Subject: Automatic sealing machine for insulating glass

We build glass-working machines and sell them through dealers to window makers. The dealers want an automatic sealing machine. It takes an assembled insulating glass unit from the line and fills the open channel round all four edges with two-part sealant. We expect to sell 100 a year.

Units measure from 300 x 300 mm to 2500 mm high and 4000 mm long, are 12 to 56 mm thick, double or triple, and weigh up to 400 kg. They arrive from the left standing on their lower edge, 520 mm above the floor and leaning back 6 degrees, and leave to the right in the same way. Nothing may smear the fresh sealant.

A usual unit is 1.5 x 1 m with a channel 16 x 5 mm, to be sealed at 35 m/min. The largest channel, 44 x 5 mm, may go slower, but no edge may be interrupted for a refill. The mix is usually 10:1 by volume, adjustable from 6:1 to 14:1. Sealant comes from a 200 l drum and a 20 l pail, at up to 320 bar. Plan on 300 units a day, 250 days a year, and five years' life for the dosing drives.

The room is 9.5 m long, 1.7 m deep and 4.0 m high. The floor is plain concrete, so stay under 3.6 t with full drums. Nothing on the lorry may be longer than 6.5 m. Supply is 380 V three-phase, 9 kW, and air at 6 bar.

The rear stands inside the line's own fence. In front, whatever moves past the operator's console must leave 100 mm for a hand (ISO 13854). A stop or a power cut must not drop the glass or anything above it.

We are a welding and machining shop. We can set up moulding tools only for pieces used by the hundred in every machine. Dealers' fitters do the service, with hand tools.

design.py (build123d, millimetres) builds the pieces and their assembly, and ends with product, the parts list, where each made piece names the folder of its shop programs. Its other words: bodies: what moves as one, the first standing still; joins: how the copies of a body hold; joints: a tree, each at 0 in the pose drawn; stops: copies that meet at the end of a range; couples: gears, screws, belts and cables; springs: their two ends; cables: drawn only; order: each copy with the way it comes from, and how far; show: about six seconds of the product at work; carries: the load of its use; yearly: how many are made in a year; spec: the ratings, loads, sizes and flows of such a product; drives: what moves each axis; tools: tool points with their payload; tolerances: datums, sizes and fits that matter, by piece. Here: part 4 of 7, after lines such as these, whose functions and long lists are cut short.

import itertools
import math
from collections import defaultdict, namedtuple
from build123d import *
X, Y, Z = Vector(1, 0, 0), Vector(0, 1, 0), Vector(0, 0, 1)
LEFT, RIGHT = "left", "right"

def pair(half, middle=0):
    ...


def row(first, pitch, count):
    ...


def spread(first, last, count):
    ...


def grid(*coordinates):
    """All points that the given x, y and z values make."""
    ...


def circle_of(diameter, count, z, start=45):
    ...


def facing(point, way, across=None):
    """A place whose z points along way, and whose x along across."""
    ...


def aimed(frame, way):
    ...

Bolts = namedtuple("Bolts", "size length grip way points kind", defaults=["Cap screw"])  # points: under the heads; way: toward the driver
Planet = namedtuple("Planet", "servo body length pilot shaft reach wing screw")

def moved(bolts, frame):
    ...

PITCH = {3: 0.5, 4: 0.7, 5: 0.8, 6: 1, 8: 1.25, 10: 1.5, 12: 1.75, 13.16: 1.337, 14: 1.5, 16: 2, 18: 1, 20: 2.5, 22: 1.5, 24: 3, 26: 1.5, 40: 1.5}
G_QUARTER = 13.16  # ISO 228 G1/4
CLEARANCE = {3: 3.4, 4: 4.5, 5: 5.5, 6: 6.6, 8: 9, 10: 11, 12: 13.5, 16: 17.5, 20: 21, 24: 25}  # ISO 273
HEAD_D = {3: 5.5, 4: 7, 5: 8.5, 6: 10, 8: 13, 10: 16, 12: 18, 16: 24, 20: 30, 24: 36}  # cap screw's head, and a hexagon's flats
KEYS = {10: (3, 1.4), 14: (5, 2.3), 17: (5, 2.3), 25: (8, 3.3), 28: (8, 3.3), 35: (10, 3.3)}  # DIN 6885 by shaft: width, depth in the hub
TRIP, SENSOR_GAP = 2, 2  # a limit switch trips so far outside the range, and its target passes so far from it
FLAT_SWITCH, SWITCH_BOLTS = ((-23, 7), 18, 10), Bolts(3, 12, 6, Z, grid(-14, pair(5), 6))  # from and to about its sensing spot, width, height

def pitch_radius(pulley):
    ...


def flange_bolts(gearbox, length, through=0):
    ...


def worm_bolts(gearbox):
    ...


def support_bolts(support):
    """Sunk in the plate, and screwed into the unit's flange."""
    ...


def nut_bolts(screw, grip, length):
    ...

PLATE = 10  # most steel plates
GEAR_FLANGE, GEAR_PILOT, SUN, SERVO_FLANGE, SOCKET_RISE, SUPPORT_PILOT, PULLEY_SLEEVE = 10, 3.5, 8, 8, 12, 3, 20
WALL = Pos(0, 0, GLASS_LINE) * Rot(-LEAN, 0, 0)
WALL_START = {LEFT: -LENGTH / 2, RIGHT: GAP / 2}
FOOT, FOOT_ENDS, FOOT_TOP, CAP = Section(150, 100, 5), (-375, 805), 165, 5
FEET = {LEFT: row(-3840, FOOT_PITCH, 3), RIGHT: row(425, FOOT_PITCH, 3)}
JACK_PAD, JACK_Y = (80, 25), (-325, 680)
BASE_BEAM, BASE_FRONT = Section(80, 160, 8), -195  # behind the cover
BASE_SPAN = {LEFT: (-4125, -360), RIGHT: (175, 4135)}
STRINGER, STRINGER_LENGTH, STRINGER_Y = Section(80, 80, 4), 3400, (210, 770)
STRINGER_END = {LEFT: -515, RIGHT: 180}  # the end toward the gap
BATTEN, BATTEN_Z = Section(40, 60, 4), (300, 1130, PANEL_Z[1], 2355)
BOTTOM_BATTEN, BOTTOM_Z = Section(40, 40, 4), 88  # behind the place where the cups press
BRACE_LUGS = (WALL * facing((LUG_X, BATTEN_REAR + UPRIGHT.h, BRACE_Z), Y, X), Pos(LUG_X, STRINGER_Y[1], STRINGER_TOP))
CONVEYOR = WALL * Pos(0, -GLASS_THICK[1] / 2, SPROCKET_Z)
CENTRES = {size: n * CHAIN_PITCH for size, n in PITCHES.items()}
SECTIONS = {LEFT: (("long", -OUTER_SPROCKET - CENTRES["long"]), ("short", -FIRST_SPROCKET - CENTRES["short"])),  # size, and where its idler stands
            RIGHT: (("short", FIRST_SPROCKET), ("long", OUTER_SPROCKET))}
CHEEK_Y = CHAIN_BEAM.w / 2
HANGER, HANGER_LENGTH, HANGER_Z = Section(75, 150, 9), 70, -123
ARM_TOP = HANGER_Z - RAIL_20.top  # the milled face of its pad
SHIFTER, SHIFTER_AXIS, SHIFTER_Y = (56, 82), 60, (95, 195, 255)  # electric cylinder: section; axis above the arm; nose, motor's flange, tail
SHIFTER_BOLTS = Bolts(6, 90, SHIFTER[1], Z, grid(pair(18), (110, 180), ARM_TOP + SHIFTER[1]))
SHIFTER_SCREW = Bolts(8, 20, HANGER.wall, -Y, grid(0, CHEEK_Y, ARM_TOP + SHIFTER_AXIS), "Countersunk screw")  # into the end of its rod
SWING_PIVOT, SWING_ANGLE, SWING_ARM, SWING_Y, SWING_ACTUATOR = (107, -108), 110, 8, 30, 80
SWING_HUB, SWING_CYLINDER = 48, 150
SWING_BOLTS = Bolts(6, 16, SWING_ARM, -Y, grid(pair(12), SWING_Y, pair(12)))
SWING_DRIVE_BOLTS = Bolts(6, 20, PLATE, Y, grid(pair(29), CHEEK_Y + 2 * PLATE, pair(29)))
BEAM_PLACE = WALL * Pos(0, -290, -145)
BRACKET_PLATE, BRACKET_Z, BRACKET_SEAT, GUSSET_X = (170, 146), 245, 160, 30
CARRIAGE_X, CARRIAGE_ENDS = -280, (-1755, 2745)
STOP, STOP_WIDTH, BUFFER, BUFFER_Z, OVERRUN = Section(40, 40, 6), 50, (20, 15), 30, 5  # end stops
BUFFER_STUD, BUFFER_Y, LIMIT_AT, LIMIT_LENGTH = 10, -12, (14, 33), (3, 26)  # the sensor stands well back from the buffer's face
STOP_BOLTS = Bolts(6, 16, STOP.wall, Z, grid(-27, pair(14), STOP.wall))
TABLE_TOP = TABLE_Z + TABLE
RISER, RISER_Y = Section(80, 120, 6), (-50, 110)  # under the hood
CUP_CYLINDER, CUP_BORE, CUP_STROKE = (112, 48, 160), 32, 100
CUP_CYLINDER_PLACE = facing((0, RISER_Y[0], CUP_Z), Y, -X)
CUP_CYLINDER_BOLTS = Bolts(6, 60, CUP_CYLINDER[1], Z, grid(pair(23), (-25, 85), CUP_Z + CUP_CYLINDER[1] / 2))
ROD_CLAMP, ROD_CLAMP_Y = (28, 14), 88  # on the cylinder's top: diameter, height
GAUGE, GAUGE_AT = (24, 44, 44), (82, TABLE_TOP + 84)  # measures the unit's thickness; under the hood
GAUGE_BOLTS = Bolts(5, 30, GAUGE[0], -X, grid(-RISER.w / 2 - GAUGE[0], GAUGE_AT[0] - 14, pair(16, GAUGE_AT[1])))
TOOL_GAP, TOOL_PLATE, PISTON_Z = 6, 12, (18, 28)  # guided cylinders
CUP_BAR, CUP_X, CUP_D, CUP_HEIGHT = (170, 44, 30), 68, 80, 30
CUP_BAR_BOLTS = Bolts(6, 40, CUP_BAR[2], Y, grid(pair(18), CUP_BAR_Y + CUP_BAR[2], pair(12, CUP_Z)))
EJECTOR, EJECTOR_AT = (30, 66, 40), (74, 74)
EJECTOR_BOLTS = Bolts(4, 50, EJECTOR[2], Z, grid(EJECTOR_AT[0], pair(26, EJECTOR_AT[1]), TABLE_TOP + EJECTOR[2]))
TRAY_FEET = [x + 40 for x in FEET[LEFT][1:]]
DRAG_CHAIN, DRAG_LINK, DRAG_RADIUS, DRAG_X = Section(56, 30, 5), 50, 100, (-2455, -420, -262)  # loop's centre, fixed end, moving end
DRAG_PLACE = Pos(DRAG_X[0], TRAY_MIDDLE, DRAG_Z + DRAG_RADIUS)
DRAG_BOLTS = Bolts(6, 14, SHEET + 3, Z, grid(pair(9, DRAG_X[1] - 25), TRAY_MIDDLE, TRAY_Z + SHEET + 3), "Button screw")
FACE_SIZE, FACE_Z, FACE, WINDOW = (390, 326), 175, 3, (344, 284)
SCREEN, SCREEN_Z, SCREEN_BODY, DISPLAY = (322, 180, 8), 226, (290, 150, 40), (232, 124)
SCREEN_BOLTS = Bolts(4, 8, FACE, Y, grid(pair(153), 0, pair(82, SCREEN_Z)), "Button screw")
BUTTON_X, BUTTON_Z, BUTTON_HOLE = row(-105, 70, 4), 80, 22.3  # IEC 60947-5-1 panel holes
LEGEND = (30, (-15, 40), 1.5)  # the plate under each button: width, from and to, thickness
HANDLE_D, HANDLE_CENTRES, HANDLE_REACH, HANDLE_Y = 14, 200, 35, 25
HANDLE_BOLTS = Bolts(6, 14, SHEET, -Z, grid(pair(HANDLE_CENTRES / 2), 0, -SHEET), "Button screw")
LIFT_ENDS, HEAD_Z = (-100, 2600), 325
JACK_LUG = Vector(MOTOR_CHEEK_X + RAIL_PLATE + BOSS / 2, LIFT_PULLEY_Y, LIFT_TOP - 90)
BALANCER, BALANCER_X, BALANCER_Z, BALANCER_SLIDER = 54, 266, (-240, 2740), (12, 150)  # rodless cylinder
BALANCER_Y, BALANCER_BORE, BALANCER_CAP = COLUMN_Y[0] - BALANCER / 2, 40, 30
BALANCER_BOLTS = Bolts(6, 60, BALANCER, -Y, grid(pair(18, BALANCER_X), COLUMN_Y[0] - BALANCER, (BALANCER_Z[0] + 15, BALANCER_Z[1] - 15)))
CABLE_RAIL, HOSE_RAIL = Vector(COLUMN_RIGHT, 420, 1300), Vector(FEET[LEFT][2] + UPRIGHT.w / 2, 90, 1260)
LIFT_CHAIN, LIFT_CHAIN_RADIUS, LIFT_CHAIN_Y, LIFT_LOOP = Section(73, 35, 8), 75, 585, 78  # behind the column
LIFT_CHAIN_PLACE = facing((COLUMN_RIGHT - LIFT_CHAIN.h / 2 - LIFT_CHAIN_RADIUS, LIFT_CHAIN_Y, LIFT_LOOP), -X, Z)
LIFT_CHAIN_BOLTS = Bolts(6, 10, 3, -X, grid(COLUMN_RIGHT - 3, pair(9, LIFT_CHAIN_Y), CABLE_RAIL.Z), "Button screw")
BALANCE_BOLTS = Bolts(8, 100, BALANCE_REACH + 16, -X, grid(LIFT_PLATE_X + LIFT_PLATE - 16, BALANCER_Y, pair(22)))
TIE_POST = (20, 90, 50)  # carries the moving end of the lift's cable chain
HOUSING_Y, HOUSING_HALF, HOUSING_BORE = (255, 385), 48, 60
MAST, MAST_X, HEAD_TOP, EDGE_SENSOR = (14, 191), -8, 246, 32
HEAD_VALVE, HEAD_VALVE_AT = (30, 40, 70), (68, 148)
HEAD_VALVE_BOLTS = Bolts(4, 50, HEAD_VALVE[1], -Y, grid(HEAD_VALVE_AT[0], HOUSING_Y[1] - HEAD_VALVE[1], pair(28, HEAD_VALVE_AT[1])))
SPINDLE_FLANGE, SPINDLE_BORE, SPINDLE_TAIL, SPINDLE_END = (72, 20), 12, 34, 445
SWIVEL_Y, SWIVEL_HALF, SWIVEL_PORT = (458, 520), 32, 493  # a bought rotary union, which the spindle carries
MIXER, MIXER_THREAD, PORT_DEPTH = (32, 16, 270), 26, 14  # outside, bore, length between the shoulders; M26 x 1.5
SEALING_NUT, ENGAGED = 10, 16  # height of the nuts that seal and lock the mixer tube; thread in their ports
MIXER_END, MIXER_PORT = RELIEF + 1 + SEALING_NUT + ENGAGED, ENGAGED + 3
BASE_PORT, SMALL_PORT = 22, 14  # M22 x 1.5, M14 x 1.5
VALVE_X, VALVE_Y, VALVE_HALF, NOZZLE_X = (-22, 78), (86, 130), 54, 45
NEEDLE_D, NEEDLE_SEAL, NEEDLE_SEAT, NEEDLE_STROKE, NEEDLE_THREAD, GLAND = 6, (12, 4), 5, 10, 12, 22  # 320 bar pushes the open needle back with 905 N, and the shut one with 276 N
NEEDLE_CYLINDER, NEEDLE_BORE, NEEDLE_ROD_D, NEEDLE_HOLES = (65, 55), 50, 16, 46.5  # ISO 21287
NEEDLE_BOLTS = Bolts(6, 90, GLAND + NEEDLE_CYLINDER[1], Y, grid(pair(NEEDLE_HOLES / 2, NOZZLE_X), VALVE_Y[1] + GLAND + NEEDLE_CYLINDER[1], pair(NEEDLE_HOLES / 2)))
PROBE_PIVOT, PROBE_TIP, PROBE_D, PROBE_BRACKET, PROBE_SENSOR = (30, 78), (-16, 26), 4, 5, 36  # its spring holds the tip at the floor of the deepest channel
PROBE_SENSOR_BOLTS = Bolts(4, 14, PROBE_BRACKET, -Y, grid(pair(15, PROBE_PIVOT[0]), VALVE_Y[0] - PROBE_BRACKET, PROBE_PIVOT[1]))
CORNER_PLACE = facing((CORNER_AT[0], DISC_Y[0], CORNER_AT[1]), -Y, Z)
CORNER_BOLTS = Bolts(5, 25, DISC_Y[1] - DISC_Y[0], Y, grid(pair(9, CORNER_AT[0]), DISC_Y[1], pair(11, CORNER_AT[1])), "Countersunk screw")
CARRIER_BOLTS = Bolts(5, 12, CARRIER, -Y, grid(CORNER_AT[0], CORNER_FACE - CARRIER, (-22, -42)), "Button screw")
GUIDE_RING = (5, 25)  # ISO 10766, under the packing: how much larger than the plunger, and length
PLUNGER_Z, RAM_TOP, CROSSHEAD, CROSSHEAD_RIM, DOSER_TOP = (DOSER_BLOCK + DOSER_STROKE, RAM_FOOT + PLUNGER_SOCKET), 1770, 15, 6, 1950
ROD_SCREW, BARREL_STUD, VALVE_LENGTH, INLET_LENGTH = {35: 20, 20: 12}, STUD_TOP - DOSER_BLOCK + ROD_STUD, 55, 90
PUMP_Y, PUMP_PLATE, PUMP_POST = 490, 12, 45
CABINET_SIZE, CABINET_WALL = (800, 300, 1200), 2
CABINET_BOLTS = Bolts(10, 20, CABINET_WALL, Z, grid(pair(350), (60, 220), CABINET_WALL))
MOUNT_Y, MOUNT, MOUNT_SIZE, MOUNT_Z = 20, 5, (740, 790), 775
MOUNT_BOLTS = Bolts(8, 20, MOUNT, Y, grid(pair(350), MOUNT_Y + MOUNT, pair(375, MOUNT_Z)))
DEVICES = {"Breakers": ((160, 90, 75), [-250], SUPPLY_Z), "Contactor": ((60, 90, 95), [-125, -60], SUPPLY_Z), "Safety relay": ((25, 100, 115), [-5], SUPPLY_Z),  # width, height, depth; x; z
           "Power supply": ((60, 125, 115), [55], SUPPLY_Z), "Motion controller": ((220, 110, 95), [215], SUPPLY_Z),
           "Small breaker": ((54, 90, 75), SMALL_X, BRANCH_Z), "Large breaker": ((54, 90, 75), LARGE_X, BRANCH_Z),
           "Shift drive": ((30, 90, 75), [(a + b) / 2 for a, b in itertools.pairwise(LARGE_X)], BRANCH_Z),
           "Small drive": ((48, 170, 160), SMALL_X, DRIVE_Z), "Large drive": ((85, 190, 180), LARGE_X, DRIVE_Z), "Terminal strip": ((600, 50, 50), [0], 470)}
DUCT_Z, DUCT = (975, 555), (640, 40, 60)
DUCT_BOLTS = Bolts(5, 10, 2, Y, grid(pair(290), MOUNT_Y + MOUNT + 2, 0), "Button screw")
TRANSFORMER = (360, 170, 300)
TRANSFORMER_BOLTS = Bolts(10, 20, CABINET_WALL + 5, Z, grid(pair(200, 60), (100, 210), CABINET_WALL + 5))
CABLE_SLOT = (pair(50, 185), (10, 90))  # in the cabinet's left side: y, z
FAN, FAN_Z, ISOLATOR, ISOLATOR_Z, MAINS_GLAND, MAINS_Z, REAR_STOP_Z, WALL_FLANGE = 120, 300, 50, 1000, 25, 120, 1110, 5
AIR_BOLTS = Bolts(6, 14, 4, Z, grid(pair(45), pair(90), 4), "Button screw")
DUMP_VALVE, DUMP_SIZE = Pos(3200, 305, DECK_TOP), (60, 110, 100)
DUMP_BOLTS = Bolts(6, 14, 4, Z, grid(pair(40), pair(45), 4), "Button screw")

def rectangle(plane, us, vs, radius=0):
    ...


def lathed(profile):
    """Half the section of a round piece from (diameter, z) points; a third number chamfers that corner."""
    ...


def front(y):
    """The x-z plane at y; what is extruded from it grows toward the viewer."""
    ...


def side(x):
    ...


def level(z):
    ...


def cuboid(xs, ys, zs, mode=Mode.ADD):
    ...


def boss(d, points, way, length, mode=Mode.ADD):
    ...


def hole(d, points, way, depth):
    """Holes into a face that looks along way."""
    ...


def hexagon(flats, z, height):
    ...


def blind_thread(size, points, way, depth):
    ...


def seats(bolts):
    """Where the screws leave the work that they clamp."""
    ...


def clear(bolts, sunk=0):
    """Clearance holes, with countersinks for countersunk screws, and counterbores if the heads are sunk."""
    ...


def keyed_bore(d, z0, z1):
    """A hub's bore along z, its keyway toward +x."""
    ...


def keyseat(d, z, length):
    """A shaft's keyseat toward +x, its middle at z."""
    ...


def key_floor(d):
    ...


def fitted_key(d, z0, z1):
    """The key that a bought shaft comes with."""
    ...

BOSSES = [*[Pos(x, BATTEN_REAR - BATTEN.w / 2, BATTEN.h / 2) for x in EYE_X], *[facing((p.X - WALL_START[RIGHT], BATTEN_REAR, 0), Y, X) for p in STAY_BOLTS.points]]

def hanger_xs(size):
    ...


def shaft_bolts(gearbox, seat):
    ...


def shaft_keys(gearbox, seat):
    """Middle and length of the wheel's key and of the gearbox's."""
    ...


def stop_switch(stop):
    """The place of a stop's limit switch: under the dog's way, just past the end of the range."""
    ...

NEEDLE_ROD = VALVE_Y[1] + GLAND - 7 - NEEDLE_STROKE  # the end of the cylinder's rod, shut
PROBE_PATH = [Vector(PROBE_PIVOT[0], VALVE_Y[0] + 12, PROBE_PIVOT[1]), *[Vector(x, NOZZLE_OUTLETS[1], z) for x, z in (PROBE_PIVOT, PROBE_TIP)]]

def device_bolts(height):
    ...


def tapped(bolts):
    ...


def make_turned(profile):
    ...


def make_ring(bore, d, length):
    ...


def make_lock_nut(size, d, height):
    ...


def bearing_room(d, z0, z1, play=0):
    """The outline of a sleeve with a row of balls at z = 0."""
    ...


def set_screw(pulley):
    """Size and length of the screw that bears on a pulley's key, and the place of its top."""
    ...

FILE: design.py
def screw_key(screw, support):
    """Middle and length of the key in a ball screw's end."""
    return -support.nut_length - screw.end_length / 2 - 1, screw.end_length - 10


def make_ball_screw(screw, support):
    """About the face that its support unit stands on."""
    end = -support.nut_length - screw.end_length
    with BuildPart() as spindle:
        revolve(lathed([(0, end), (screw.end, end, 0.5), (screw.end, -support.nut_length), (screw.journal, -support.nut_length), (screw.journal, support.length),
                        (screw.d, support.length), (screw.d, support.length + screw.thread, 1), (0, support.length + screw.thread)]), Axis.Z)
        keyseat(screw.end, *screw_key(screw, support))
    return spindle.part


def make_ball_nut(screw):
    with BuildPart() as nut:
        revolve(lathed([(screw.d + 0.2, -screw.flange_t), (screw.flange, -screw.flange_t), (screw.flange, 0), (screw.nut, 0),
                        (screw.nut, screw.nut_length - screw.flange_t, 0.5), (screw.d + 0.2, screw.nut_length - screw.flange_t)]), Axis.Z)
        clear(nut_bolts(screw, screw.flange_t, 0))
    return nut.part


def support_rings(screw, support, play=0):
    return [(d, z + support.length / 2) for d, z in bearing_room(screw.journal + 6, -SUPPORT_PILOT - support.length / 2, support.length / 2, play)]


def make_support_rings(screw, support):
    return make_turned([(screw.journal, -SUPPORT_PILOT), *support_rings(screw, support), (screw.journal, support.length)])


def make_support_housing(screw, support):
    with BuildPart() as housing:
        extrude(rectangle(Plane.XY, pair(support.side / 2), pair(support.side / 2), 4), amount=support.flange)
        boss(support.body, [Vector()], Z, support.length - 1)
        boss(support.pilot, [Vector()], -Z, SUPPORT_PILOT - 1)
        revolve(lathed([(0, -SUPPORT_PILOT), *support_rings(screw, support, 0.05), (0, support.length)]), Axis.Z, mode=Mode.SUBTRACT)
        tapped(support_bolts(support))
    return housing.part


def make_screw_lock_nut(screw, support):
    return make_lock_nut(screw.journal, 1.6 * screw.journal, support.nut_length - SUPPORT_PILOT)


# ================================================================ bought: servo motors and gearboxes
def rotor_outline(servo, reach, play=0):
    shaft, magnets, end = servo.shaft + 2 * play, servo.flange / 2 + 2 * play, 0.9 * servo.length + play
    return [(0, -reach), (shaft, -reach), (shaft, 15 - play), (magnets, 15 - play), (magnets, 0.7 * servo.length + play), (shaft, 0.7 * servo.length + play), (shaft, end), (0, end)]


def servo_sockets(servo):
    """The mouths of the power and encoder sockets."""
    return grid(0, servo.flange / 2 + SOCKET_RISE, (0.62 * servo.length, 0.88 * servo.length))


def make_servo_case(servo, bare=False):
    half, stator, screws = servo.flange / 2, 0.76 * servo.length, circle_of(servo.circle, 4, SERVO_FLANGE)
    with BuildPart() as case:
        extrude(rectangle(Plane.XY, pair(half), pair(half), half / 8), amount=SERVO_FLANGE)
        with BuildSketch(level(SERVO_FLANGE)):  # the stator's housing, relieved for the screws
            waist = 2 * screws[0].X - HEAD_D[servo.screw] - 3
            RectangleRounded(servo.flange, waist, 2)
            RectangleRounded(waist, servo.flange, 2)
        extrude(amount=stator - SERVO_FLANGE)
        revolve(lathed([(0, stator), (0.9 * servo.flange, stator), (0.9 * servo.flange, servo.length, 4), (0, servo.length)]), Axis.Z)  # encoder cover
        boss(16, servo_sockets(servo), -Y, 2 * SOCKET_RISE)
        if bare:
            boss(servo.pilot, [Vector()], -Z, 3)
            hole(CLEARANCE[servo.screw], screws, Z, SERVO_FLANGE)
        else:
            boss(HEAD_D[servo.screw], screws, Z, servo.screw)
        revolve(lathed(rotor_outline(servo, 3, 0.1)), Axis.Z, mode=Mode.SUBTRACT)
    return case.part


def make_rotor(servo, reach, keyed=False):
    with BuildPart() as rotor:
        revolve(lathed(rotor_outline(servo, reach)), Axis.Z)
        if keyed:
            fitted_key(servo.shaft, 1 - reach, -8)
    return rotor.part


def motor_place(gearbox):
    if isinstance(gearbox, Planet):
        return Pos(0, 0, gearbox.length) * Rot(0, 0, -90)
    return facing((gearbox.inlet, gearbox.centres, gearbox.thick / 2), *((X, Y) if gearbox.inlet > 0 else (-X, -Z)))


def rotor_reach(gearbox):
    return 0.4 * gearbox.length + SUN if isinstance(gearbox, Planet) else abs(gearbox.inlet) + gearbox.width / 4


def worm_wheel(gearbox, play=0):
    hub, wheel, (near, far) = gearbox.bore + 15 + 2 * play, 2 * (gearbox.centres - 1 + play) - gearbox.servo.shaft, pair(10 + play, gearbox.thick / 2)
    return [(0, -2), (hub, -2), (hub, near), (wheel, near), (wheel, far), (hub, far), (hub, gearbox.thick + 2), (0, gearbox.thick + 2)]

def make_worm_case(gearbox):
    half, motor, flange = gearbox.width / 2, motor_place(gearbox), gearbox.servo.flange
    way = aimed(motor, Z)
    with BuildPart() as case:
        extrude(rectangle(Plane.XY, pair(half), (-gearbox.below, gearbox.above), 10), amount=gearbox.thick)
        with BuildSketch(level(gearbox.thick)):  # the hollow round the output's boss, and the cooling ribs above it
            RectangleRounded(gearbox.width - 16, 2 * gearbox.below - 16, 8)
            Circle(gearbox.circle / 2 + 8, mode=Mode.SUBTRACT)
            with Locations(*[(0, y) for y in spread(gearbox.below + 2, gearbox.above - 8, 3)]):
                SlotOverall(gearbox.width - 24, 4)
        extrude(amount=-8, mode=Mode.SUBTRACT)
        cuboid(*rating_pad(gearbox), (gearbox.thick - 8, gearbox.thick))
        hole(8, circle_of(gearbox.circle, 8, gearbox.thick)[:-1], Z, 14)
        boss(gearbox.pilot, grid(0, 0, (-1.5, gearbox.thick)), Z, 1.5)
        boss(0.7 * flange, [motor.position], -way, abs(gearbox.inlet) - half + 10)
        extrude(rectangle(Plane(motor), pair(flange / 2), pair(flange / 2), flange / 16), amount=-PLATE)
        hole(gearbox.servo.shaft + 0.2, [motor.position], way, rotor_reach(gearbox) + 0.1)
        revolve(lathed(worm_wheel(gearbox, 0.1)), Axis.Z, mode=Mode.SUBTRACT)
        tapped(worm_bolts(gearbox))
    return case.part


def make_worm_output(gearbox):
    with BuildPart() as output:
        revolve(lathed(worm_wheel(gearbox)), Axis.Z)
        keyed_bore(gearbox.bore, -2, gearbox.thick + 2)
    return output.part


def rating_pad(gearbox):
    """From and to in x and y of the flat beside the output that bears the rating plate."""
    return (gearbox.pilot / 2 + 1.5, gearbox.width / 2 - 1), pair(0.35 * gearbox.below)


def make_rating_plate(gearbox):
    with BuildPart() as plate:
        extrude(rectangle(level(gearbox.thick), *rating_pad(gearbox), 2), amount=0.5)
    return plate.part


def planet_carrier(gearbox, play=0):
    hub, carrier, end = gearbox.pilot - 12 + 2 * play, gearbox.body - 14 + 2 * play, 0.6 * gearbox.length + play
    return [(0, -GEAR_PILOT), (hub, -GEAR_PILOT), (hub, end - 12 - 2 * play), (carrier, end - 12 - 2 * play), (carrier, end), (0, end)]


def make_planet_case(gearbox):
    flange = gearbox.servo.flange
    with BuildPart() as case:
        extrude(rectangle(Plane.XY, pair(gearbox.wing + 1.4 * gearbox.screw), pair(gearbox.body / 2 + 1), 6), amount=GEAR_FLANGE)
        boss(gearbox.pilot, [Vector()], -Z, GEAR_PILOT)
        boss(gearbox.body, [Vector()], Z, gearbox.length)
        extrude(rectangle(level(gearbox.length), pair(flange / 2 + 0.5), pair(flange / 2 + 0.5), flange / 16), amount=-gearbox.length / 4)
        revolve(lathed(planet_carrier(gearbox, 0.1)), Axis.Z, mode=Mode.SUBTRACT)
        hole(gearbox.servo.shaft + 0.2, [Z * gearbox.length], Z, gearbox.length / 2)
        clear(flange_bolts(gearbox, 0))
    return case.part


def make_planet_output(gearbox):
    with BuildPart() as output:
        revolve(lathed(planet_carrier(gearbox)), Axis.Z)
        hole(gearbox.servo.shaft + 0.4, [Z * gearbox.length], Z, rotor_reach(gearbox) + 0.2)
        if gearbox.reach:
            boss(gearbox.shaft, [Vector()], -Z, gearbox.reach)
            fitted_key(gearbox.shaft, 2 - gearbox.reach, -8)
        else:
            keyed_bore(gearbox.shaft, -GEAR_PILOT, 0.45 * gearbox.length)
    return output.part


# ================================================================ bought: cylinders, valves and sensors
def make_shifter_body():
    nose, flange, tail = SHIFTER_Y
    axis = Vector(0, nose, ARM_TOP + SHIFTER_AXIS)
    with BuildPart() as body:
        extrude(rectangle(front(flange), pair(SHIFTER[0] / 2), (ARM_TOP, ARM_TOP + SHIFTER[1]), 4), amount=flange - nose)
        boss(42, [axis], Y, tail - nose)
        hole(20.1, [axis], -Y, flange - nose - 10)
        clear(SHIFTER_BOLTS)
    return body.part


def make_shifter_rod():
    with BuildPart() as rod:
        boss(20, seats(SHIFTER_SCREW), Y, SHIFTER_Y[1] - CHEEK_Y - HANGER.wall - 20)
        tapped(SHIFTER_SCREW)
    return rod.part


def make_swing_actuator():
    y = CHEEK_Y + PLATE
    with BuildPart() as body:
        extrude(rectangle(front(y), pair(36), pair(36), 4), amount=-PLATE)
        boss(62, [Y * y], Y, SWING_ACTUATOR)  # the toggle's housing
        boss(48, [Y * (y + SWING_ACTUATOR / 2)], -X, SWING_CYLINDER)
        hole(17.1, [Y * y], -Y, SWING_ACTUATOR - 10)
        clear(SWING_DRIVE_BOLTS)
    return body.part


def make_swing_output():
    y = SWING_Y + SWING_ARM
    with BuildPart() as output:
        boss(SWING_HUB, [Y * y], Y, CHEEK_Y + PLATE - y - 0.5)
        boss(17, [Y * y], Y, SWING_ACTUATOR)
        tapped(SWING_BOLTS)
    return output.part


def guide_rods(size, z):
    return round(size[0] / 7), grid(pair(round(0.35 * size[0])), 0, z)


def make_guided_body(size, bore, stroke, through=None, rear=None):
    """A compact cylinder with two guide rods, about its rear face."""
    width, height, length = size
    d, points = guide_rods(size, length)
    with BuildPart() as body:
        extrude(rectangle(Plane.XY, pair(width / 2), pair(height / 2), 3), amount=length)
        hole(d + 0.1, points, Z, length)
        hole(bore / 2 + 0.1, [Z * length], Z, length - PISTON_Z[0])
        boss(bore + 0.1, [Z * PISTON_Z[0]], Z, PISTON_Z[1] - PISTON_Z[0] + stroke, Mode.SUBTRACT)
        if through:
            clear(through)
        if rear:
            tapped(rear)
    return body.part


def make_guided_rods(size, bore, tool_bolts):
    width, height, length = size
    d, points = guide_rods(size, 2)
    with BuildPart() as rods:
        extrude(rectangle(level(length + TOOL_GAP), pair(width / 2 - 1), pair(height / 2 - 1), 2), amount=TOOL_PLATE)
        boss(d, points, Z, length + TOOL_GAP)
        boss(bore / 2, [Z * PISTON_Z[0]], Z, length + TOOL_GAP - PISTON_Z[0])
        boss(bore, [Z * PISTON_Z[0]], Z, PISTON_Z[1] - PISTON_Z[0])
        tapped(tool_bolts)
    return rods.part


CUP_BODY_HOLES, CUP_TOOL_HOLES = [moved(b, CUP_CYLINDER_PLACE.inverse()) for b in (CUP_CYLINDER_BOLTS, CUP_BAR_BOLTS)]
CORNER_BODY_HOLES, CORNER_TOOL_HOLES = [moved(b, CORNER_PLACE.inverse()) for b in (CORNER_BOLTS, CARRIER_BOLTS)]
NEEDLE_PISTON = Vector(NOZZLE_X, VALVE_Y[1] + GLAND + 12, 0)


def make_cup_cylinder():
    with BuildPart() as cylinder:
        add(make_guided_body(CUP_CYLINDER, CUP_BORE, CUP_STROKE, through=CUP_BODY_HOLES))
        boss(ROD_CLAMP[0], grid(0, CUP_CYLINDER[1] / 2, ROD_CLAMP_Y - RISER_Y[0]), Y, ROD_CLAMP[1])
    return cylinder.part


def make_needle_cylinder():
    across, length = NEEDLE_CYLINDER
    with BuildPart() as body:
        extrude(rectangle(front(VALVE_Y[1] + GLAND), pair(across / 2, NOZZLE_X), pair(across / 2), 4), amount=-length)
        boss(NEEDLE_BORE + 0.1, [NEEDLE_PISTON - Y], Y, PLATE + NEEDLE_STROKE + 1, Mode.SUBTRACT)
        hole(NEEDLE_ROD_D + 0.1, [NEEDLE_PISTON], Y, length)
        clear(NEEDLE_BOLTS)
    return body.part


def make_needle_piston():
    with BuildPart() as piston:
        boss(NEEDLE_BORE, [NEEDLE_PISTON], Y, PLATE)
        boss(NEEDLE_ROD_D, [NEEDLE_PISTON], -Y, NEEDLE_PISTON.Y - NEEDLE_ROD)
        hole(NEEDLE_D, grid(NOZZLE_X, NEEDLE_ROD, 0), -Y, 14)
    return piston.part


def make_balancer_barrel():
    low, high = BALANCER_Z[0] + BALANCER_CAP, BALANCER_Z[1] - BALANCER_CAP
    with BuildPart() as barrel:
        extrude(rectangle(level(BALANCER_Z[0]), pair(BALANCER / 2, BALANCER_X), pair(BALANCER / 2, BALANCER_Y), 3), amount=BALANCER_Z[1] - BALANCER_Z[0])
        boss(BALANCER_BORE + 0.2, grid(BALANCER_X, BALANCER_Y, low), Z, high - low, Mode.SUBTRACT)
        cuboid((BALANCER_X - BALANCER, BALANCER_X), pair(4.2, BALANCER_Y), (low, high), Mode.SUBTRACT)
        clear(BALANCER_BOLTS)
    return barrel.part


def make_balancer_slider():
    thickness, length = BALANCER_SLIDER
    face, zs = BALANCER_X - BALANCER / 2 - thickness, pair(length / 2)
    with BuildPart() as slider:
        cuboid((face, face + thickness - 0.5), pair(20, BALANCER_Y), zs)
        cuboid((face, BALANCER_X), pair(4, BALANCER_Y), pair(12))
        boss(BALANCER_BORE, grid(BALANCER_X, BALANCER_Y, zs[0]), Z, length)
        tapped(BALANCE_BOLTS)
    return slider.part


def make_vacuum_cup():
    """About the face that it is screwed against: G1/4."""
    return make_turned([(5, -9), (G_QUARTER, -9), (G_QUARTER, 0), (22, 0), (22, 9), (52, 9, 2), (56, 17), (CUP_D, CUP_HEIGHT - 1.5), (CUP_D, CUP_HEIGHT), (CUP_D - 5, CUP_HEIGHT), (50, 21), (5, 21)])


def make_fitting(size, reach, flats, body, length, bore=0):
    """A screwed-in fitting, valve or sensor: thread, hexagon and round body."""
    with BuildPart() as fitting:
        boss(size, [Vector()], -Z, reach)
        hexagon(flats, 0, min(length / 2, flats / 2))
        boss(body, [Vector()], Z, length)
        if bore:
            hole(bore, [Z * length], Z, length + reach)
    return fitting.part


def make_shut_off_valve(size, flats, body, bore):
    """Shut by its spring, and opened by air: the inlet only to fill, the outlet only to dose."""
    with BuildPart() as valve:
        add(make_fitting(size, 12, flats, flats - 5, INLET_LENGTH))
        boss(body, [Z * flats], Z, INLET_LENGTH - flats - 15)
        boss(10, [Z * (INLET_LENGTH - 30)], X, body / 2 + 8)
        hole(bore, [Z * INLET_LENGTH], Z, INLET_LENGTH + 12)
    return valve.part


def make_valve_unit(size, centre, bolts, way):
    """A block of solenoid valves, with a row of coils on the face that looks along way."""
    with BuildPart() as unit:
        cuboid(*[pair(s / 2, c) for s, c in zip(size, centre)])
        along = (bolts.points[1] - bolts.points[0]).normalized()
        boss(12, [Vector(centre) + way * abs(Vector(size).dot(way) / 2) + along * k for k in pair(9)], way, 8)
        clear(bolts)
    return unit.part


def make_ejector():
    return make_valve_unit(EJECTOR, (*EJECTOR_AT, TABLE_TOP + EJECTOR[2] / 2), EJECTOR_BOLTS, Z)


def make_head_valves():
    return make_valve_unit(HEAD_VALVE, (HEAD_VALVE_AT[0], HOUSING_Y[1] - HEAD_VALVE[1] / 2, HEAD_VALVE_AT[1]), HEAD_VALVE_BOLTS, -Y)


def make_barrel_sensor(size, ahead, behind):
    return make_turned([(0, ahead), (size - 2, ahead), (size - 2, ahead - 1), (size, ahead - 1), (size, -behind), (size / 2, -behind), (size / 2, -behind - 8), (0, -behind - 8)])


def make_edge_sensor():
    with BuildPart() as sensor:
        boss(8, [Vector()], -Z, 14)
        extrude(rectangle(Plane.XY, pair(8), pair(15), 2), amount=EDGE_SENSOR)
        hole(9, grid(0, -15, (10, 22)), -Y, 1)  # lenses
    return sensor.part


def make_thickness_gauge():
    (width, depth, height), (y, z) = GAUGE, GAUGE_AT
    with BuildPart() as gauge:
        extrude(rectangle(side(-RISER.w / 2), pair(depth / 2, y), pair(height / 2, z), 3), amount=-width)
        hole(10, grid(-RISER.w / 2 - width / 2, y + depth / 2, pair(10, z)), Y, 1)  # lenses
        clear(GAUGE_BOLTS)
    return gauge.part


def make_flat_switch():
    xs, width, height = FLAT_SWITCH
    with BuildPart() as switch:
        extrude(rectangle(Plane.XY, xs, pair(width / 2), 1), amount=height)
        clear(SWITCH_BOLTS, height)
    return switch.part


PROBE_AXIS = Vector(PROBE_PIVOT[0], VALVE_Y[0], PROBE_PIVOT[1])
PROBE_GRIP = PROBE_AXIS - Y * (PROBE_BRACKET + 5)


def make_probe_sensor():
    with BuildPart() as case:
        extrude(rectangle(front(VALVE_Y[0]), pair(21, PROBE_PIVOT[0]), pair(13, PROBE_PIVOT[1]), 5), amount=-10)
        boss(24, [PROBE_AXIS], Y, PROBE_SENSOR)
        hole(10.1, [PROBE_AXIS], -Y, PROBE_SENSOR - 8)
        tapped(PROBE_SENSOR_BOLTS)
    return case.part


def make_probe_shaft():
    with BuildPart() as shaft:
        boss(10, [PROBE_GRIP - Y * 4], Y, PROBE_SENSOR)
        hole(PROBE_D, [PROBE_PATH[0]], Y, PROBE_SENSOR)
        boss(3, [PROBE_GRIP], Z, 5, Mode.SUBTRACT)
    return shaft.part


def make_mixer_cartridge():
    """A sleeve with left- and right-handed blades in turn."""
    count, bore, reach = 16, MIXER[1] - 2, MIXER_END - ENGAGED + MIXER_PORT + 2 * PITCH[MIXER_THREAD] - 0.5
    length = MIXER[2] + 2 * reach
    with BuildPart() as cartridge:
        boss(MIXER[1] - 0.1, [Z * -reach], Z, length)
        hole(bore, [Z * -reach], -Z, length)
        for k, z in enumerate(spread(10 - reach, MIXER[2] + reach - 10, count)):
            with Locations(Pos(0, 0, z) * Rot(0, 0, 90 * k)):
                Box(bore + 0.5, 1, bore)
    return cartridge.part


def swivel_rotor(play=0):
    """The stem inside the union: its bearing, and its sealed end."""
    y = SWIVEL_Y[0]
    return [(20 + play, y), (20 + play, y + 4 - play), (42 + play, y + 4 - play), (42 + play, y + 16 + play), (20 + play, y + 16 + play), (20 + play, y + 22 + play)]


def make_swivel_stem():
    rotor, tip = swivel_rotor(), SPINDLE_END - 12
    with BuildPart() as stem:
        revolve(lathed([(0, tip), (BASE_PORT, tip), (BASE_PORT, SPINDLE_END), (rotor[0][0], SPINDLE_END), *rotor[1:], (0, rotor[-1][1])]), Axis.Z)
        hexagon(30, SPINDLE_END, 11)
        hole(SPINDLE_BORE, [Z * tip], -Z, SWIVEL_PORT - tip)
    return stem.part


def make_swivel_body():
    room, port = swivel_rotor(0.1), [Vector(-SWIVEL_HALF, 0, SWIVEL_PORT)]
    with BuildPart() as body:
        extrude(rectangle(level(SWIVEL_Y[0]), pair(SWIVEL_HALF), pair(SWIVEL_HALF), 6), amount=SWIVEL_Y[1] - SWIVEL_Y[0])
        revolve(lathed([(0, SWIVEL_Y[0]), *room, (13, room[-1][1]), (13, SWIVEL_PORT + 8), (0, SWIVEL_PORT + 8)]), Axis.Z, mode=Mode.SUBTRACT)
        blind_thread(MIXER_THREAD, port, -X, MIXER_PORT)
        hole(11, port, -X, SWIVEL_HALF)
    return body.part


def make_guide_bush(d):
    tight = d.bush + 0.04
    return make_turned([(d.rod + 0.1, -CROSSHEAD - 8), (tight, -CROSSHEAD - 8, 0.5), (tight, 0), (d.bush + 6, 0), (d.bush + 6, 4), (d.rod + 0.1, 4)])


def make_guide_ring(d):
    return make_ring(d.plunger + 0.1, d.plunger + GUIDE_RING[0], GUIDE_RING[1])


def make_rod_switch(d):
    """An inductive switch on its clamp, about the rod's axis."""
    with BuildPart() as switch:
        boss(d.rod + 10, [Z * -8], Z, 16)
        cuboid((-d.rod / 2 - 16, 0), pair(6), pair(8))  # the clamp's ears
        boss(12, [Vector()], X, round(d.rods * math.sqrt(2) - d.ram / 2 - CROSSHEAD_RIM - SENSOR_GAP))
        hole(d.rod, [Z * 8], Z, 16)
        cuboid((-d.rod, 0), pair(1), pair(8), Mode.SUBTRACT)
        boss(4, grid(-d.rod / 2 - 11, -6, 0), Y, 12)
    return switch.part


def make_buffer(size=BUFFER, stud=6):
    return make_turned([(0, -BUFFER_STUD), (stud, -BUFFER_STUD), (stud, 0), (size[0], 0), (*size, 1), (0, size[1])])


def make_drag_chain(section, radius, fixed, moving, bolts):
    """About its loop's centre; the fixed run lies below, and both run toward +x."""
    inside = section.w - 2 * section.wall
    links = [Pos(x, 0, z) for end, z in ((fixed - DRAG_LINK, -radius), (moving, radius)) for x in row(end - DRAG_LINK / 2, -DRAG_LINK, int(end // DRAG_LINK))]
    count = round(math.pi * radius / DRAG_LINK)
    links += [Rot(0, -a, 0) * Pos(0, 0, radius) for a in row(90 / count, 180 / count, count)]
    with BuildPart() as chain:
        for w, h, mode in ((section.w, section.h, Mode.ADD), (inside, section.h - 6, Mode.SUBTRACT)):
            with BuildSketch(Plane.XZ):
                with BuildLine():
                    outer, inner = [CenterArc((0, 0), radius + s * h / 2, 90, 180) for s in (1, -1)]
                    Polyline(outer @ 0, (moving, radius + h / 2), (moving, radius - h / 2), inner @ 0)
                    Polyline(outer @ 1, (fixed, -radius - h / 2), (fixed, -radius + h / 2), inner @ 1)
                make_face()
            extrude(amount=w / 2, both=True, mode=mode)
        with Locations(*links, Pos(fixed - DRAG_LINK / 2, 0, section.h / 2 - radius)):  # open between the crossbars
            Box(0.7 * DRAG_LINK, inside, section.h + 8, mode=Mode.SUBTRACT)
        with Locations(*[link * Pos(0, -section.w / 2, 0) for link in links]):  # the joints of the side plates
            Box(3, 3, section.h + 8, mode=Mode.SUBTRACT)
        clear(bolts)
    return chain.part


def make_carriage_chain():
    loop, fixed, moving = DRAG_X
    return make_drag_chain(DRAG_CHAIN, DRAG_RADIUS, fixed - loop, moving - loop, moved(DRAG_BOLTS, DRAG_PLACE.inverse()))


def make_lift_chain():
    fixed, moving = CABLE_RAIL.Z + DRAG_LINK / 2, HEAD_Z + TIE_POST[2] / 2
    return make_drag_chain(LIFT_CHAIN, LIFT_CHAIN_RADIUS, fixed - LIFT_LOOP, moving - LIFT_LOOP, moved(LIFT_CHAIN_BOLTS, LIFT_CHAIN_PLACE.inverse()))


# ================================================================ bought: console, pumps and electrics
def display_outline(room=0):
    return rectangle(front(1 - FACE - SCREEN[2]), pair(DISPLAY[0] / 2 + 4 + room), pair(DISPLAY[1] / 2 + 4 + room, SCREEN_Z))


def make_touch_panel():
    with BuildPart() as panel:
        extrude(rectangle(front(-FACE), pair(SCREEN[0] / 2), pair(SCREEN[1] / 2, SCREEN_Z), 6), amount=SCREEN[2])
        cuboid(pair(SCREEN_BODY[0] / 2), (-FACE, SCREEN_BODY[2]), pair(SCREEN_BODY[1] / 2, SCREEN_Z))
        extrude(rectangle(front(-FACE - SCREEN[2]), pair(DISPLAY[0] / 2), pair(DISPLAY[1] / 2, SCREEN_Z)), amount=-1, mode=Mode.SUBTRACT)
        extrude(display_outline(2), amount=-3, mode=Mode.SUBTRACT)
        tapped(SCREEN_BOLTS)
    return panel.part


def make_display():
    with BuildPart() as display:
        extrude(display_outline(), amount=-3)
    return display.part


def make_button(stop=False):
    """IEC 60947-5-1, 22 mm, about the panel's face."""
    head = [(29.5, 11), (20, 11), (20, 20), (40, 20), (40, 35, 3), (0, 39)] if stop else [(29.5, 11, 1.5), (23, 11), (23, 13, 1), (0, 13)]
    return make_turned([(0, -47), (19, -47), (19, -18), (22, -18), (22, 0), (29.5, 0), *head])


def make_legend_plate():
    width, span, thickness = LEGEND
    with BuildPart() as plate:
        extrude(rectangle(Plane.XY, pair(width / 2), span, 3), amount=thickness)
        hole(BUTTON_HOLE, [Z * thickness], Z, thickness)
    return plate.part


def make_handle():
    half = HANDLE_CENTRES / 2
    with BuildPart() as handle:
        with BuildLine():
            FilletPolyline((-half, 0, 0), (-half, 0, HANDLE_REACH), (half, 0, HANDLE_REACH), (half, 0, 0), radius=18)
        with BuildSketch():
            with Locations((-half, 0)):
                Circle(HANDLE_D / 2)
        sweep()
        tapped(HANDLE_BOLTS)
    return handle.part


def pump_bolts(drum):
    return Bolts(10, 25, PUMP_PLATE, Z, grid(pair(drum / 2 + PUMP_POST), pair(round(0.38 * drum, -1)), PUMP_PLATE))


def pump_outlet(drum, height):
    return Vector(0, 70, height + 120)


def pump_return(drum, height):
    """The port in the follower plate that the relief valve's hose leads to."""
    return Vector(drum / 3, 0, height + 80)


def pump_top(height):
    return 2 * height + 60


def make_drum_pump(drum, height):
    """An air ram presses the follower plate into the drum, and the air motor above it works the pump."""
    post, top = drum / 2 + PUMP_POST, pump_top(height)
    with BuildPart() as pump:
        extrude(rectangle(Plane.XY, pair(post + 38), pair(drum / 2), 20), amount=PUMP_PLATE)
        boss(70, grid(pair(post), 0, 0), Z, height + 50)
        boss(32, grid(pair(post), 0, 0), Z, top)
        cuboid(pair(post + 30), pair(35), (top, top + 30))
        boss(drum / 3 + 20, [Z * top], Z, drum / 2)
        boss(drum / 8 + 10, [Z * (height + 40)], Z, top - height - 40)
        boss(drum - 24, [Z * (height + 20)], Z, 30)
        boss(30, [pump_outlet(drum, height)], -Y, pump_outlet(drum, height).Y)
        boss(20, [pump_return(drum, height)], -Z, 30)
        clear(pump_bolts(drum))
    return pump.part


def make_drum(drum, height):
    hoops = [p for z in (height / 3, 2 * height / 3) for p in ((drum - 14, z - 12), (drum, z), (drum - 14, z + 12))]
    return make_turned([(0, 0), (drum - 14, 0), *hoops, (drum - 14, height), (drum - 18, height), (drum - 18, height - 60), (0, height - 60)])


CABINET_HALF = CABINET_SIZE[0] / 2
FAN_PLACE, ISOLATOR_PLACE, MAINS_PLACE, REAR_STOP_PLACE = [facing((CABINET_HALF, CABINET_SIZE[1] / 2, z), X, Y) for z in (FAN_Z, ISOLATOR_Z, MAINS_Z, REAR_STOP_Z)]
FAN_BOLTS, ISOLATOR_BOLTS = [Bolts(4, 12, WALL_FLANGE + CABINET_WALL, Z, grid(pair(d / 2 + 8), pair(d / 2 + 8), WALL_FLANGE), "Button screw") for d in (FAN, ISOLATOR)]
EARTH_STUDS = [Vector(CABINET_HALF - CABINET_WALL, 260, 480), Vector(CABINET_HALF - 60, CABINET_SIZE[1] + 18 - CABINET_WALL, 480)]  # in the cabinet, in its door
DOOR_HINGE = facing((CABINET_HALF + 8, CABINET_SIZE[1] + 8, 0), -Z)
DOOR_KNUCKLES = (200, 1000)
SIDE_BOLTS = FAN_BOLTS._replace(way=X, points=moved(FAN_BOLTS, FAN_PLACE).points + moved(ISOLATOR_BOLTS, ISOLATOR_PLACE).points)


def make_cabinet():
    _, depth, height = CABINET_SIZE
    inside, pin = CABINET_HALF - CABINET_WALL, DOOR_HINGE.position
    with BuildPart() as cabinet:
        cuboid(pair(CABINET_HALF), (0, depth), (0, height))
        cuboid(pair(inside), (CABINET_WALL, depth), (CABINET_WALL, height - CABINET_WALL), Mode.SUBTRACT)
        boss(20, seats(MOUNT_BOLTS), -Y, MOUNT_Y - 1)
        for z in DOOR_KNUCKLES:
            cuboid((CABINET_HALF, pin.X + 6), (depth - 30, pin.Y + 6), (z - 30, z))
            boss(6, [pin + Z * z], Z, 25)
        cuboid((-inside, 12 - inside), *[(a - 8, b + 8) for a, b in CABLE_SLOT])  # the frame that grips and seals the cables
        cuboid((-CABINET_HALF, 12 - inside), *CABLE_SLOT, Mode.SUBTRACT)
        boss(6, EARTH_STUDS[:1], -X, 14)
        for z in row(height - 200, 15, 8):  # the warm air's way out
            cuboid((-CABINET_HALF, -inside), pair(FAN / 2, depth / 2), (z, z + 6), Mode.SUBTRACT)
        for d, place in ((FAN + 1, FAN_PLACE), (ISOLATOR + 1, ISOLATOR_PLACE), (MAINS_GLAND + 0.3, MAINS_PLACE), (BUTTON_HOLE, REAR_STOP_PLACE)):
            hole(d, [place.position], X, CABINET_WALL)
        clear(CABINET_BOLTS)
        clear(TRANSFORMER_BOLTS)
        tapped(MOUNT_BOLTS)
        clear(SIDE_BOLTS)
    return cabinet.part


def make_cabinet_door():
    _, depth, height = CABINET_SIZE
    pin = DOOR_HINGE.position
    with BuildPart() as door:
        cuboid(pair(CABINET_HALF - 2), (depth + 0.5, depth + 18), (2, height - 2))
        cuboid(pair(CABINET_HALF - 2 - CABINET_WALL), (depth, depth + 18 - CABINET_WALL), (2 + CABINET_WALL, height - 2 - CABINET_WALL), Mode.SUBTRACT)
        for z in DOOR_KNUCKLES:
            cuboid((CABINET_HALF - 3, pin.X + 6), pair(6, pin.Y), (z + 0.1, z + 30))
            boss(6.1, [pin + Z * z], Z, 26, Mode.SUBTRACT)
        boss(6, EARTH_STUDS[1:], -Y, 14)
        boss(28, grid(50 - CABINET_HALF, depth + 18, (300, 900)), Y, 6)  # quarter-turn locks
    return door.part


def make_device(name):
    """A drive, breaker or module on its mounting lugs, with a terminal ledge in front."""
    width, height, depth = DEVICES[name][0]
    with BuildPart() as device:
        cuboid(pair(width / 2), (0, depth - 8), pair(height / 2))
        cuboid(pair(width / 2 - 2), (0, depth), pair(height / 4))
        cuboid(pair(min(width / 2, 20)), (0, 3), pair(height / 2 + 16))
        clear(device_bolts(height))
    return device.part


def make_duct():
    length, height, depth = DUCT
    y = MOUNT_Y + MOUNT
    with BuildPart() as duct:
        cuboid(pair(length / 2), (y, y + depth), pair(height / 2))
        cuboid(pair(length / 2), (y + 2, y + depth), pair(height / 2 - 2), Mode.SUBTRACT)
        with Locations(*grid(spread(20 - length / 2, length / 2 - 20, 21), y + depth, 0)):
            Box(10, 2 * depth - 20, height, mode=Mode.SUBTRACT)
        clear(DUCT_BOLTS)
    return duct.part


def make_transformer():
    width, depth, height = TRANSFORMER
    middle = sum(TRANSFORMER_BOLTS.points, Vector()) / 4
    with BuildPart() as transformer:
        cuboid(pair(width / 2 + 35, middle.X), pair(depth / 2 - 10, middle.Y), (CABINET_WALL, middle.Z))
        cuboid(pair(width / 2, middle.X), pair(depth / 4, middle.Y), (middle.Z, height))
        for x in row(middle.X - width / 3, width / 3, 3):
            extrude(rectangle(level(height / 5), pair(width / 7, x), pair(depth / 2, middle.Y), 25), amount=0.6 * height)
        clear(TRANSFORMER_BOLTS)
    return transformer.part


def make_wall_unit(d, depth, bolts, knob):
    """A fan or a switch that is screwed into the cabinet's side."""
    with BuildPart() as unit:
        extrude(rectangle(Plane.XY, pair(d / 2 + 15), pair(d / 2 + 15), 5), amount=WALL_FLANGE)
        boss(d, [Vector()], -Z, depth)
        if knob:
            boss(d, [Vector()], Z, 14)
            cuboid(pair(7), pair(d / 2 + 5), (14, 36))
        else:
            for y in spread(-0.4 * d, 0.4 * d, 9):
                cuboid(pair(0.42 * d), pair(3, y), (0, WALL_FLANGE), Mode.SUBTRACT)
        clear(bolts)
    return unit.part


def make_air_unit():
    """Lockable shut-off, filter, regulators and valve island on one bracket; the inlet is G1/2."""
    with BuildPart() as unit:
        extrude(rectangle(Plane.XY, pair(60), pair(105), 6), amount=AIR_BOLTS.grip)
        cuboid(pair(30), (-100, -10), (0, 70))
        cuboid((-30, -26), (0, 100), (0, 220))
        cuboid(pair(30), (10, 100), (160, 220))
        boss(44, grid(0, (32, 78), 160), -Z, 100)
        boss(36, grid(0, (32, 78), 220), Z, 45)
        hole(20.96, grid(0, 100, 190), Y, 15)
        clear(AIR_BOLTS)
    return unit.part


def make_dump_valve():
    """Two valves in series: when either coil drops, it shuts the supply and vents everything behind it through the silencer."""
    width, depth, height = DUMP_SIZE
    with BuildPart() as valve:
        extrude(rectangle(Plane.XY, pair(width / 2 + 20), pair(depth / 2), 6), amount=DUMP_BOLTS.grip)
        cuboid(pair(width / 2), pair(depth / 2), (0, height))
        boss(30, grid(0, pair(depth / 4), height), Z, 40)
        boss(40, grid(-width / 2, 0, height / 2), -X, 70)
        clear(DUMP_BOLTS)
    return valve.part


# ================================================================ how it goes together
HERE = Pos()
PLACES, BODIES = defaultdict(list), defaultdict(list, frame=[])
JOINS, JOINTS, COUPLES, DRIVES, STOPS, SPRINGS, ORDER, SCREWS = [], [], [], [], [], [], [], {}


class Bench(namedtuple("Bench", "frame body steps")):
    """Where pieces are put: the frame that their places are given in, the body that they move with, and the steps so far."""

    def at(self, place):
        return self._replace(frame=self.frame * place)

    def aside(self):
        return self._replace(steps=[])

    def joint(self, name, kind, place=HERE, **more):
        """A hinge about, or a slide along, the z of place; gives the bench of the body that it moves."""
        frame = self.frame * place
        JOINTS.append({"name": name, "type": kind, "on": self.body, "moves": name, "at": list(frame.position), "axis": list(aimed(frame, Z)), **more})
        return self._replace(body=name)

    def copy(self, name, place=HERE):
        PLACES[name].append(self.frame * place)
        BODIES[self.body].append(f"{name}-{len(PLACES[name])}")
        return BODIES[self.body][-1]

    def step(self, labels, way, travel=150):
        """way: the side that they come from; or their moves, from their place outward; or None for a belt, chain or O-ring."""
        if isinstance(way, Vector):
            self.steps.append({"put": labels, "from": list(aimed(self.frame, way).normalized()), "travel": travel})
        else:
            self.steps.append({"put": labels, "path": [list(aimed(self.frame, move)) for move in way]} if way else {"put": labels, "in_place": "threaded"})

    def put_all(self, name, places, way, travel=150, **joins):
        """Copies that go in together; each keyword names a join and the copy, or the copies in turn, that they are joined to."""
        labels = [self.copy(name, Pos(place) if isinstance(place, Vector) else place) for place in places]
        self.step(labels, way, travel)
        for kind, others in joins.items():
            JOINS.extend([label, other, kind] for label, other in zip(labels, itertools.repeat(others) if isinstance(others, str) else others))
        return labels

    def put(self, name, way, place=HERE, travel=150, **joins):
        return self.put_all(name, [place], way, travel, **joins)[0]

    def screw(self, bolts, places=(HERE,), nuts="", travel=0, then=()):
        lock = ", thread lock" if self.body != "frame" and bolts.grip < bolts.size else ""
        name, all_bolts = f"{bolts.kind} M{bolts.size}x{bolts.length}{lock}", [moved(bolts, place) for place in places]
        SCREWS[name] = (bolts.kind, bolts.size, bolts.length)
        way, travel = all_bolts[0].way, travel or bolts.length + 5
        self.put_all(name, [facing(p, way) for b in all_bolts for p in b.points], [way * travel, *then] if then else way, travel)
        if nuts:
            self.put_all(f"{nuts} M{bolts.size}", [facing(p, -way) for b in all_bolts for p in seats(b)], -way, bolts.length - bolts.grip + 5)

    def mount(self, name, group, way, travel=300):
        ORDER.append({"group": name, "steps": group.steps})
        self.step([f"@{name}"], way, travel)


def weld(*labels):
    JOINS.extend([labels[0], other, "weld"] for other in labels[1:])


def follow(follower, driver, between, **how):
    COUPLES.append({"follows": follower.body, "drive": driver.body, "between": between, **how})


def drive(bench, by, rated, peak, speed, **more):
    DRIVES.append({"joint": bench.body, "by": by, "rated": rated, "peak": peak, "speed": speed, **more})


def along(way, point=(0, 0, 0)):
    return facing(point, way)


def gear_motor(bench, output, name, gearbox, ratio, way=Z, travel=150):
    """Puts a servo with its gearbox, in the gearbox's frame; gives the motor's fixed and moving part."""
    place = motor_place(gearbox)
    rotor = bench.at(place).joint(f"{output.body} rotor", "hinge")
    parts = [bench.copy(f"{name} motor", place), rotor.copy(f"{name} rotor"), bench._replace(body=output.body).copy(f"{name} output"), bench.copy(f"{name} gearbox")]
    bench.step(parts, way, travel)
    follow(rotor, output, parts[1:3], ratio=ratio, unit=True)
    return parts[:2]


def key(bench, d, z, length):
    bench.put(f"Key {KEYS[d][0]}x{length}", X, facing((key_floor(d), 0, z), X, Z), 20)


def pin_pulley(seat, pulley):
    size, length, place = set_screw(pulley)
    seat.put(f"Set screw M{size}x{length}", X, place, pitch_radius(pulley))


def keyed_shaft(bench, name, gearbox, seat, wheel, wheel_place):
    """A drive shaft with its keys and its wheel, made up beside the machine."""
    bench.put(name, Z)
    for z, length in shaft_keys(gearbox, seat):
        key(bench, gearbox.bore, z, length)
    label = bench.put(wheel, -Z, wheel_place, 60)
    shaft_end(bench, shaft_bolts(gearbox, seat)[0])
    return label


def shaft_end(bench, bolts):
    bench.put("End washer", bolts.way, facing(bolts.points[0], -bolts.way), 20)
    bench.screw(bolts)


def guides(bench, slide, name, rails, rail_screws, blocks, *moves):
    """Screws the rails down and runs their blocks on."""
    for first in range(0, len(rails), 2):  # in parallel pairs
        bench.put_all(f"{name} rail", rails[first:first + 2], aimed(rails[0], Z), 60)
        bench.screw(rail_screws, rails[first:first + 2])
    slide.put_all(f"{name} block", blocks, moves)


def end_stops(bench, places):
    bench.put_all("End stop", places, aimed(places[0], Z), 60)
    bench.screw(STOP_BOLTS, places)
    for stop in map(bench.at, places):
        stop.put("Buffer", X, along(X, (0, BUFFER_Y, BUFFER_Z)), 20)
        stop.put("Limit switch", X, along(X, (0, *LIMIT_AT)), 50)
        stop.put("Sensor nut M8", -X, along(-X, (-STOP.wall, *LIMIT_AT)), 35)


def stop_blocks(bench, name, stop, places):
    way, switches = aimed(places[0], Z), [place * stop_switch(stop) for place in places]
    bench.put_all("Flat switch", switches, way, 60)
    bench.screw(SWITCH_BOLTS, switches)
    bench.put_all(f"{name} stop", places, way, 60)
    bench.screw(stop.bolts, places)
    for block in map(bench.at, places):
        block.put(f"{name} buffer", X, along(X, Z * stop.axis), 20)


def section_hangers(which):
    return [x + dx for size, x in SECTIONS[which] for dx in hanger_xs(size)]


def shift_x(which):
    return section_hangers(which)[1 if which == LEFT else 2]

def weld_base(floor, which):
    bench, xs = floor.aside(), FEET[which]
    beam = bench.put(f"{which.title()} base beam", Z)
    for x, way in zip(BASE_SPAN[which], (-X, X)):
        bench.put("Beam cap", way, facing((x, BASE_FRONT + BASE_BEAM.w / 2, FOOT_TOP + BASE_BEAM.h / 2), way, Y), weld=beam)
    feet = bench.put_all("Foot tube", grid(xs, 0, 0), -Z, weld=beam)
    caps = [bench.put_all("Foot cap", [facing((x, y, FOOT_TOP - FOOT.h / 2), way, X) for x in xs], way, weld=feet) for y, way in zip(FOOT_ENDS, (-Y, Y))]
    bench.put_all("Levelling pad", grid(xs, JACK_Y, FOOT_TOP - FOOT.h), -Z, weld=[foot for foot in feet for _ in JACK_Y])
    bench.put_all("Upright seat", grid(xs, 0, 0), Z, weld=feet)
    stringers = [bench.put(name, Z, Pos(STRINGER_END[which], y, FOOT_TOP) * Rot(0, 0, 180 * (which == LEFT))) for name, y in zip(("Front stringer", "Rear stringer"), STRINGER_Y)]
    for stringer in stringers:
        weld(stringer, *feet)
    bench.put_all("Brace lug", [Pos(x, 0, 0) * BRACE_LUGS[1] for x in xs], Z, weld=stringers[1])
    arms = [CONVEYOR * Pos(x, 0, 0) for x in section_hangers(which)]
    bench.put_all("Rail pad", arms, Z, weld=bench.put_all("Conveyor arm", arms, Z, weld=beam))
    for deck in ("Pump deck", "Doser deck") if which == LEFT else ("Cabinet deck",):
        weld(bench.put(deck, Z), *stringers)
    if which == LEFT:
        bench.put_all("Tray bracket", grid(TRAY_FEET, 0, 0), -Y, weld=caps[0][1:])
    else:
        weld(bench.put("Column seat", Z), feet[0], stringers[0])
    return bench


def weld_wall(floor, which):
    bench, xs = floor.aside(), FEET[which]
    wall = bench.at(WALL)
    uprights = wall.put_all("Upright", grid(xs, 0, 0), Y)
    bench.put_all("Upright shoe", grid(xs, 0, 0), -Z, weld=uprights)
    for name, z in zip(("Bottom batten", "Batten", "Batten", "Seam batten", "Batten" if which == LEFT else "Stay batten"), (BOTTOM_Z, *BATTEN_Z)):
        batten = wall.put(name, -Y, Pos(WALL_START[which], 0, z))
        weld(batten, *uprights)
    if which == LEFT:
        wall.put("Tie rail", X, Pos(HOSE_RAIL), weld=uprights[2])
    else:
        for place in BOSSES:
            wall.put("Boss", aimed(place, Z), Pos(WALL_START[which], 0, z) * place, weld=batten)
    bench.put_all("Brace lug", [Pos(x, 0, 0) * BRACE_LUGS[0] for x in xs], Y, weld=uprights)
    return bench


def weld_conveyor(floor, which, size, x):
    bench, first = floor.aside().at(CONVEYOR * Pos(x, 0, 0)), (size, x) == SECTIONS[which][0]
    beam = bench.put(f"{size.title()} conveyor beam", Z)
    bench.put("Gap cheek" if which == LEFT and not first else "Drive cheek", Y, Pos(CENTRES[size], 0, 0), weld=beam)
    bench.put("Tension lug", Y, weld=bench.put("Entry cheek" if first else "Idler cheek", Y, weld=beam))
    return bench


def weld_bracket(floor, x):
    bench = floor.aside().at(Pos(x, 0, 0))
    plate, seat = bench.put("Bracket plate", Y), bench.put("Bracket seat", Z, BEAM_PLACE)
    gussets = [bench.put("Bracket gusset", X * math.copysign(1, dx), Pos(dx, 0, 0)) for dx in pair(GUSSET_X)]
    for gusset in gussets:
        weld(gusset, plate, seat)
    if x > DRAG_X[0] + (CARRIAGE_ENDS[1] - CARRIAGE_X) / 2:
        weld(bench.put("Chain rest", -Y, travel=250), *gussets)
    return bench


def weld_column(floor):
    bench = floor.aside()
    wall = bench.at(WALL)
    plate = wall.put("Rail plate", -X)
    tube = wall.put("Column tube", X, weld=plate)
    foot = [wall.put(name, X, weld=tube) for name in ("Column foot front", "Foot cheek")]
    weld(bench.put("Column flange", -Z), plate, *foot)
    top = [wall.put(name, way, weld=tube) for name, way in (("Column top front", X), ("Motor cheek", Z))]
    weld(*top)
    weld(wall.put("Column cap", Z), plate, *top)
    wall.put("Jack lug", X, Pos(JACK_LUG), weld=top[1])
    wall.put("Stay plate", -Y, weld=wall.put("Column stay", X, weld=tube))
    wall.put("Tie rail", X, Pos(CABLE_RAIL), weld=tube)
    return bench
